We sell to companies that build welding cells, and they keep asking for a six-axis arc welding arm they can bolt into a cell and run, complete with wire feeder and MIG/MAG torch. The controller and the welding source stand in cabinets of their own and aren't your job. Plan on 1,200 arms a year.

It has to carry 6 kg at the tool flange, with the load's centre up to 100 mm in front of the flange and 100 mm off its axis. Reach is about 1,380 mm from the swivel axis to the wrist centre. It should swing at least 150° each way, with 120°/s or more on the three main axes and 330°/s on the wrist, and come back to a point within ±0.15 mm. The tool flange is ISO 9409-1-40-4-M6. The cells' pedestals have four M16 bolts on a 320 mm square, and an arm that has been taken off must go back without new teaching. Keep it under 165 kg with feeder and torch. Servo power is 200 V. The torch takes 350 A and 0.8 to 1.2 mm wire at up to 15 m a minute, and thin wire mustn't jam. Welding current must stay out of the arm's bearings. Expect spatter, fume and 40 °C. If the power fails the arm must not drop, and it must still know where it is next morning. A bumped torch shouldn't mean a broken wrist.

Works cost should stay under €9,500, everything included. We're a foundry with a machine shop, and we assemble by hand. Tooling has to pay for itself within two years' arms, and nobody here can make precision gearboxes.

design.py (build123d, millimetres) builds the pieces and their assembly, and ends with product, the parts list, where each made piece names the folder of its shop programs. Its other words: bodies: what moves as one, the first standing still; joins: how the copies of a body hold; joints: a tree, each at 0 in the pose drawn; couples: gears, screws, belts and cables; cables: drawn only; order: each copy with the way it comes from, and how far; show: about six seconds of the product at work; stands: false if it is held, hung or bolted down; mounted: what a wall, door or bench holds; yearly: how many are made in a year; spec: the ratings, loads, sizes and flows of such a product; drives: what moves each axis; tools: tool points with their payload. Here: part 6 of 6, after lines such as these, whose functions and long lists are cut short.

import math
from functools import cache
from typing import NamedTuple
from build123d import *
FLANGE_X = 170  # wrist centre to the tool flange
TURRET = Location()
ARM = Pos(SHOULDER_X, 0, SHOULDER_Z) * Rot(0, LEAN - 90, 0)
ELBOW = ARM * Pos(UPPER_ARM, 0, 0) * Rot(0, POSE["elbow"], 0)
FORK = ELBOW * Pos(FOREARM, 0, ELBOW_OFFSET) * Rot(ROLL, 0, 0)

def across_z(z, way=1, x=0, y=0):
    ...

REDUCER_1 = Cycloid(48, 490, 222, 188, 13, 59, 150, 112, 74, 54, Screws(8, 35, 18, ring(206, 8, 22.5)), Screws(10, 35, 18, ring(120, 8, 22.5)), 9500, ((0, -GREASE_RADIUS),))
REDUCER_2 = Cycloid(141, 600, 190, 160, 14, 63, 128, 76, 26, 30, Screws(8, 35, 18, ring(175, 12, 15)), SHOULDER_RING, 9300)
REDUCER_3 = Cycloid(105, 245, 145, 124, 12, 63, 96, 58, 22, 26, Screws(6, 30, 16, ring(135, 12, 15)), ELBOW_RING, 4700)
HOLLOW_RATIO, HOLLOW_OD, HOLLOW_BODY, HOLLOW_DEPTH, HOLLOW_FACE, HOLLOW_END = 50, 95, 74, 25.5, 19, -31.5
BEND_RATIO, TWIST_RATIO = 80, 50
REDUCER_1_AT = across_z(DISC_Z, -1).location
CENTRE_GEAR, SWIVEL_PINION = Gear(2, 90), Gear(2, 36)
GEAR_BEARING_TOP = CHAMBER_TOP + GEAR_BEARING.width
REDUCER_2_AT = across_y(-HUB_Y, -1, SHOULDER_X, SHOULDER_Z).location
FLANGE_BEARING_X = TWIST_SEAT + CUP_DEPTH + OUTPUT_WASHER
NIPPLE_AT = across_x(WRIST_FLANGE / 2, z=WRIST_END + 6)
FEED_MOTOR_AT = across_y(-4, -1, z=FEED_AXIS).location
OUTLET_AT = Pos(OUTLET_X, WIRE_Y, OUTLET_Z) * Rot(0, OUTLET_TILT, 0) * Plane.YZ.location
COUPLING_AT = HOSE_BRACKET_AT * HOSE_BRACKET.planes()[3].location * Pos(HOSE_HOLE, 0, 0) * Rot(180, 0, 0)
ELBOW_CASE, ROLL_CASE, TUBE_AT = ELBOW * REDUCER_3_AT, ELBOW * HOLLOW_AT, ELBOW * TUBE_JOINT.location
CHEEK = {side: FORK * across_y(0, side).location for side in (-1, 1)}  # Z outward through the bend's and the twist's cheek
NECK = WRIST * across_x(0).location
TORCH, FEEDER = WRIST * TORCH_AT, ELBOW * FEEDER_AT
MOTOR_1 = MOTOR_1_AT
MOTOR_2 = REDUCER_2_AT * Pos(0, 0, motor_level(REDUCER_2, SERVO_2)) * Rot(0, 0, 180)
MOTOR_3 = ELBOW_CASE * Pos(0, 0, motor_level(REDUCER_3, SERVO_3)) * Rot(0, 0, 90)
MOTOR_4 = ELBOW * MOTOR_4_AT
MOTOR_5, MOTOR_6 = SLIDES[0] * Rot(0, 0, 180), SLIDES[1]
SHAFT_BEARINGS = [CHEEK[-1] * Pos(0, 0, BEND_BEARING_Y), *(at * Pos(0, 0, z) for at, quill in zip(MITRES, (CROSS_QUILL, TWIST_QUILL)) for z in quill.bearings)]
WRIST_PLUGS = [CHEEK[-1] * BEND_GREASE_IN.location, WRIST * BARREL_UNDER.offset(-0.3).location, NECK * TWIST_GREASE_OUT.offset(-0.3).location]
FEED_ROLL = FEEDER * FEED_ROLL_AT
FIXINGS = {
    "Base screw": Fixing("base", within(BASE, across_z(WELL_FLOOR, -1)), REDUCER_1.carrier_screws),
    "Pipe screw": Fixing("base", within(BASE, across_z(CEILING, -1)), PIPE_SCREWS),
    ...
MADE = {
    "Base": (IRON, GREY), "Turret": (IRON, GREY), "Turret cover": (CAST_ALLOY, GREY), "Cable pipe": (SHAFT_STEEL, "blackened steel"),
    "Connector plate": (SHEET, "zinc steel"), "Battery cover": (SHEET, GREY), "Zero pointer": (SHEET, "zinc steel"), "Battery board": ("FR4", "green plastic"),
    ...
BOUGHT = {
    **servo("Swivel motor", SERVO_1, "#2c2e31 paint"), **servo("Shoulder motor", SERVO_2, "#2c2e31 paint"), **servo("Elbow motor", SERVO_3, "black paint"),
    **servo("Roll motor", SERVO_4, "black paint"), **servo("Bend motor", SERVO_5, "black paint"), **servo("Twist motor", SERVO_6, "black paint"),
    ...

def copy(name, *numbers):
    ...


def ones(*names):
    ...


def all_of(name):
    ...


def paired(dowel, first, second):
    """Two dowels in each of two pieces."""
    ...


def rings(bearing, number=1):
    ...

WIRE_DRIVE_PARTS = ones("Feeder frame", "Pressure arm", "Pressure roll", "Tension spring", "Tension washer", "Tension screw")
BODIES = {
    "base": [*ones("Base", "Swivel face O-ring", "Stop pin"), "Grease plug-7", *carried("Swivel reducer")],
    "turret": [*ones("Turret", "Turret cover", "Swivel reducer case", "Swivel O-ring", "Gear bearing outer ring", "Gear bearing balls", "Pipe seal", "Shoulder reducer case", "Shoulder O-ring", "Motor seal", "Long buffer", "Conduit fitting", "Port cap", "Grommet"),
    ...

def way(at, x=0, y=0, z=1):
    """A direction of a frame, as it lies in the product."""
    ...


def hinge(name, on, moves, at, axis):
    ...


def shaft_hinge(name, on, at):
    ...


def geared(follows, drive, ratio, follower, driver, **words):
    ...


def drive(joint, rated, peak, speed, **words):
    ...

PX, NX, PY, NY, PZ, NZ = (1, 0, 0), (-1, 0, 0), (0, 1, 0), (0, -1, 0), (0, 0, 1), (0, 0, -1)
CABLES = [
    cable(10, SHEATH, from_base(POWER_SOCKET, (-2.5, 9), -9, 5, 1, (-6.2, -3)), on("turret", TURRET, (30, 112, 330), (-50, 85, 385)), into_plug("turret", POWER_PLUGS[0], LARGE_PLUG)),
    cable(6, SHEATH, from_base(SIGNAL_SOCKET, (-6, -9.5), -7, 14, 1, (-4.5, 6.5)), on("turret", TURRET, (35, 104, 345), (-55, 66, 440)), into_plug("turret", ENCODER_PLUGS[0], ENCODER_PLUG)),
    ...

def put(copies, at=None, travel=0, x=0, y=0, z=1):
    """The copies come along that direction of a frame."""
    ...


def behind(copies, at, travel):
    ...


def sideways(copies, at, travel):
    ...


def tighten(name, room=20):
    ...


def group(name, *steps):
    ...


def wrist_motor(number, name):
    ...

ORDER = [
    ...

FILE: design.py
    group("twist unit", put("Tool flange-1"), behind(copy("Boss dowel", 3, 4), NECK, 20), put("Dowel-2", NECK, 30), behind("@retainer", NECK, 30), behind(rings("Flange bearing"), NECK, 20), behind("Twist housing-1", NECK, 30), tighten("Retainer screw", 30),
          behind("Output washer-2", NECK, 60), behind("Twist flexspline-1", NECK, 60), tighten("Twist boss screw", 50), behind("Twist circular spline-1", NECK, 40), tighten("Twist spline screw", 30)),
    put("@twist unit", NECK, 40), tighten("Twist housing screw", 70), put("Grease nipple-1", NECK * NIPPLE_AT.location, 30), put("Wrist grease plug-3", WRIST_PLUGS[2], 30),
    *wrist_motor(1, "Bend"), *wrist_motor(2, "Twist"),
    {"put": ones("Bend belt", "Twist belt"), "in_place": "wound"},  # the endless belts are slipped over their pulleys and tensioned by the slides
    put("Cheek cover-1", CHEEK[-1], 50), tighten("Bend cover screw", 30), put("Cheek cover-2", CHEEK[1], 50), tighten("Twist cover screw", 30),
    put("Elbow lid-1", ELBOW, 50), tighten("Lid screw"),  # once the wrist's leads are drawn in and plugged

    put(ones("Shock sensor base", "Shock sensor insulator"), NECK, 40), tighten("Tool screw", 40), put("Sensor dowel-1", NECK, 20),
    put(ones("Shock sensor body", "Shock sensor plate"), NECK, 40), tighten("Sensor screw", 30),
    group("torch holder", put("Torch holder-1"), behind(ones("Holder dowel", "Holder diamond pin"), NECK, 20)),
    put("@torch holder", NECK, 30), tighten("Holder screw", 30),
    group("torch", put(ones("Torch body", "Torch ring", "Torch neck", "Gas nozzle")), behind("Torch clamp-1", TORCH, 220), tighten("Pinch screw", 30), put(["Holder dowel-2", "Holder diamond pin-2"], TORCH, 20, x=-1, z=0)),
    sideways("@torch", TORCH, 80), tighten("Torch clamp screw", 20),
    group("feeder bracket", put("Feeder bracket-1"), put("Feeder post-1", ELBOW, 120), behind(copy("Post foot screw", 1, 2), ELBOW, 30)),
    put("@feeder bracket", ELBOW, 40), tighten("Feeder bracket screw", 120),
    put("Feeder plate-1", FEEDER, 40), tighten("Lip screw"), tighten("Post screw"),
    put(WIRE_DRIVE_PARTS, FEEDER, 60), tighten("Feeder screw", 4), put("Pivot washer-1", FEED_ROLL, 20), tighten("Pivot screw"),
    put([*ones("Feeder motor", "Feeder shaft"), *copy("Brush cap", 1, 2, 3)], FEEDER * FEED_MOTOR_AT, 90), tighten("Feeder motor screw", 30),
    {"put": ["Feed roll key-1"], "path": [[4 * v for v in way(FEED_ROLL, *PX)], [50 * v for v in way(FEED_ROLL)]]}, put("Feed roll-1", FEED_ROLL, 50), put("End washer-2", FEED_ROLL, 20), tighten("Feed roll screw"), put("Torch plug-1", FEEDER * OUTLET_AT, 40),
    group("hose bracket", put("Hose bracket-1"), put("Hose coupling-1", ELBOW * COUPLING_AT, 40), behind("Hose coupling nut-1", ELBOW * COUPLING_AT, 20)),
    put("@hose bracket", FEEDER, 40, x=-1, z=0), tighten("Hose bracket screw", 40), put("Bundle clamp-1", FEEDER, 60), tighten("Bundle clamp screw", 40),
    put(copy("Supply plug", 1, 2), TURRET, 80),
]

SWIVEL_STAGE = CENTRE_GEAR.teeth / SWIVEL_PINION.teeth
product = {
    "name": "Six-axis arc welding robot",
    "yearly": 1200,
    "pieces": {
        **{name: {"folder": name.lower().replace(" ", "_"), "material": material, "finish": finish} for name, (material, finish) in MADE.items()},
        **BOUGHT,
        **{name: {"bought": f"{fixing.standard} M{fixing.screws.size}x{fixing.screws.length}", "finish": fixing.finish} for name, fixing in FIXINGS.items()},
    },
    "bodies": {body: copies + [screw for name, fixing in FIXINGS.items() if fixing.body == body for screw in all_of(name)] for body, copies in BODIES.items()},
    "joins": [
        *[[*pair, "press"] for pair in (
            ("Pipe seal-1", "Turret-1"), ("Motor seal-1", "Turret-1"), ("Motor seal-2", "Elbow housing-1"), ("Roll seal-1", "Forearm tube-1"), ("Flange seal-1", "Bearing retainer-1"),
            ("Gear bearing inner ring-1", "Centre gear-1"), ("Bush-1", "Wrist body-1"),
            ("Shaft bearing inner ring-1", "Bend shaft-1"), ("Shaft bearing inner ring-3", "Cross shaft-1"), ("Shaft bearing inner ring-5", "Twist shaft-1"),
            ("Grommet-1", "Turret-1"), ("Cable liner-1", "Roll shaft-1"), ("Dowel-1", "Roll flange-1"), ("Dowel-2", "Tool flange-1"),
            ("Thin bearing outer ring-1", "Forearm tube-1"), ("Bend bearing outer ring-1", "Wrist body-1"), ("Bend bearing outer ring-2", "Wrist body-1"),
            ("Thin bearing inner ring-1", "Roll flange-1"),
            ("Flange bearing inner ring-1", "Tool flange-1"), ("Lead bush-1", "Roll flange-1"), ("Roll dowel-1", "Roll reducer output-1"), ("Sensor dowel-1", "Shock sensor insulator-1"),
            *zip(copy("Stop pin", 1, 2, 3), ones("Base", "Upper arm", "Upper arm")), *paired("Arm dowel", "Shoulder reducer carrier", "Elbow reducer carrier"),
            *paired("Boss dowel", "Wrist body", "Tool flange"), *[pair for pin in ("Holder dowel", "Holder diamond pin") for pair in zip(copy(pin, 1, 2), ones("Torch holder", "Torch clamp"))],
            ("Shaft bearing outer ring-1", "Bend cap-1"), ("Shaft bearing outer ring-2", "Cross quill-1"), ("Shaft bearing outer ring-3", "Cross quill-1"),
            ("Shaft bearing outer ring-4", "Twist quill-1"), ("Shaft bearing outer ring-5", "Twist quill-1"))],
        ["Shaft bearing inner ring-2", "Cross shaft-1", "glue"], ["Shaft bearing inner ring-4", "Twist shaft-1", "glue"],  # slip fits, with retaining compound
        ["Bend bearing inner ring-1", "Bearing carrier-1", "glue"], ["Bend bearing inner ring-2", "Bearing carrier-2", "glue"],  # the same, of medium strength, once the preload shim is chosen
        ["Torch clamp-1", "Torch body-1", "clamp"],
    ],
    "joints": [
        hinge("swivel", "base", "turret", REDUCER_1_AT, way(TURRET)),
        hinge("shoulder", "turret", "arm", REDUCER_2_AT, way(ARM, *PY)),
        hinge("elbow", "arm", "elbow", ELBOW_CASE, way(ELBOW, *PY)),
        hinge("roll", "elbow", "fork", ROLL_CASE, way(ELBOW, *PX)),
        hinge("bend", "fork", "wrist", FORK, way(FORK, *NY)),
        hinge("twist", "wrist", "tool", NECK * Pos(0, 0, FLANGE_BEARING_X), way(NECK)),  # with the torch cable fitted, programs use half of this range
        shaft_hinge("centre gear", "turret", across_z(GEAR_BEARING_TOP, -1).location), shaft_hinge("swivel rotor", "turret", MOTOR_1),
        shaft_hinge("shoulder rotor", "turret", MOTOR_2), shaft_hinge("elbow rotor", "elbow", MOTOR_3),
        shaft_hinge("roll input", "elbow", ROLL_CASE), shaft_hinge("roll rotor", "elbow", MOTOR_4),
        shaft_hinge("bend input", "fork", SHAFT_BEARINGS[0]), shaft_hinge("bend rotor", "fork", MOTOR_5),
        shaft_hinge("twist input", "wrist", SHAFT_BEARINGS[3]), shaft_hinge("cross shaft", "wrist", SHAFT_BEARINGS[1]), shaft_hinge("twist rotor", "fork", MOTOR_6),
        shaft_hinge("feed roll", "elbow", FEED_ROLL),
    ],
    "couples": [
        geared("centre gear", "swivel", REDUCER_1.ratio, "Swivel reducer sun-1", "Swivel reducer crank-1", unit=True),
        geared("swivel rotor", "centre gear", -SWIVEL_STAGE, "Swivel pinion-1", "Centre gear-1"),
        geared("shoulder rotor", "shoulder", -REDUCER_2.ratio, "Shoulder reducer input gear-1", "Shoulder reducer crank-1", unit=True),
        geared("elbow rotor", "elbow", REDUCER_3.ratio, "Elbow reducer input gear-1", "Elbow reducer crank-1", unit=True),
        geared("roll input", "roll", -HOLLOW_RATIO, "Roll reducer input-1", "Roll reducer output-1", unit=True),
        {"follows": "roll rotor", "drive": "roll input", "between": ["Roll motor pulley-1", "Roll pulley-1"], "belt": "Roll belt-1"},
        geared("bend input", "bend", -BEND_RATIO, "Bend wave generator-1", "Bend flexspline-1", unit=True),
        {"follows": "bend rotor", "drive": "bend input", "between": ["Pulley-3", "Pulley-1"], "belt": "Bend belt-1"},
        geared("twist input", "twist", -TWIST_RATIO, "Twist wave generator-1", "Twist flexspline-1", unit=True),
        geared("cross shaft", "twist input", -1, "Mitre gear-1", "Mitre gear-2"),
        {"follows": "twist rotor", "drive": "cross shaft", "between": ["Pulley-4", "Pulley-2"], "belt": "Twist belt-1"},  # this rotor also turns by the bend's angle, which the controller adds
    ],
    "drives": [  # the motors' torque through their gearing: about 80% of it behind a cycloidal reducer, 70 to 75% behind a strain wave reducer, and no more than the reducer bears
        drive("swivel", 300, 850, 140), drive("shoulder", 530, 1400, 160), drive("elbow", 200, 560, 170),
        drive("roll", 24, 56, 450), drive("bend", 28, 56, 375), drive("twist", 12, 34, 550, **{"with": "bend"}),
        {"joint": "feed roll", "by": ones("Feeder motor", "Feeder shaft"), "rated": 2.5, "peak": 5, "speed": 1200},  # 20 m of wire a minute
    ],
    "tools": [{"on": "Tool flange-1", "at": list((NECK * Pos(0, 0, FLANGE_X)).position), "payload_kg": 6}],
    # Supply rails, all from the controller's cabinet through the two machine cable sockets:
    #   servo power, 200 V three-phase from six amplifiers, behind the main breaker and the stop circuit's two contactors: 5.6, 9.4, 4.3, 1.6, 1.4 and 1 A rated;
    #   the amplifiers allow up to three times that for less than a second: 17 and 28 A on 40 A contacts and 30 A plugs for motors 1 and 2, and 13 A at most on 16 A for the others (4.2 A on 5 A at the wrist);
    #   the power socket has 18 contacts for the phases, 12 for the brakes and one for the earth; it is larger than the signal socket, so the two cables can't be swapped;
    #   brakes, 24 V from the safety board's fused brake outputs, 0.8, 0.8, 0.45, 0.35, 0.3 and 0.3 A; they close when the contactors open;
    #   encoders, 5 V, 0.1 A each, on serial lines to their amplifiers; the battery board keeps their count at 3.6 V while the supply is off, each cell behind a diode and 100 ohms.
    # Protective earth: 2.5 mm2 from the power socket to its stud on the connector plate and to a screw in the base, and a core as thick as the phases in every power lead to the motors' frames.
    # Motors 1 and 2: a power lead (4 x 1 and 4 x 2.5 mm2) with the brake's pair, and an encoder lead each, up the cable pipe and out of the turret's far port.
    # Motors 3 to 6: a power trunk and a signal trunk, up the pipe and through the conduit to the plug block, then a power lead (4 x 0.75, 0.3, 0.25 and 0.25 mm2) with the brake's pair and an encoder lead each.
    # Stop button, shock sensor and service socket: 24 V, two channels, in the signal trunk to the safety board, which opens the contactors and stops the arc.
    # Welding source: 350 A lead, gas hose and the 24 V feeder and valve cable in the sleeved bundle; wire in its own conduit; the torch cable takes current, gas and wire on to the torch.
    # The gas passages, and the wire's way beyond the feeder, lie inside the bought feeder, hoses and torch, and aren't drawn
    "cables": CABLES,
    "order": ORDER,
    "show": [
        {"move": {"swivel": -25, "shoulder": -22, "elbow": -22, "roll": -60, "bend": 10}, "seconds": 1.2},
        {"move": {"swivel": -20, "shoulder": 8, "elbow": -40, "roll": -95, "bend": -65, "twist": 60}, "seconds": 1.2},
        {"light": True, "move": {"swivel": 22, "shoulder": 8, "elbow": -40, "roll": -95, "bend": -65, "twist": 100, "feed roll": 1080}, "seconds": 2.2, "steady": True},
        {"move": {"swivel": 0, "shoulder": 0, "elbow": 0, "roll": 0, "bend": 0, "twist": 0}, "seconds": 1.4},
    ],
    "stands": False,
    "mounted": ["Base-1"],
    "spec": {"grams": 148000, "volts": 200, "mates": [["Tool flange-1", "PCD 40"]]},  # estimated: 140 kg for the arm and 8 kg of welding equipment
}
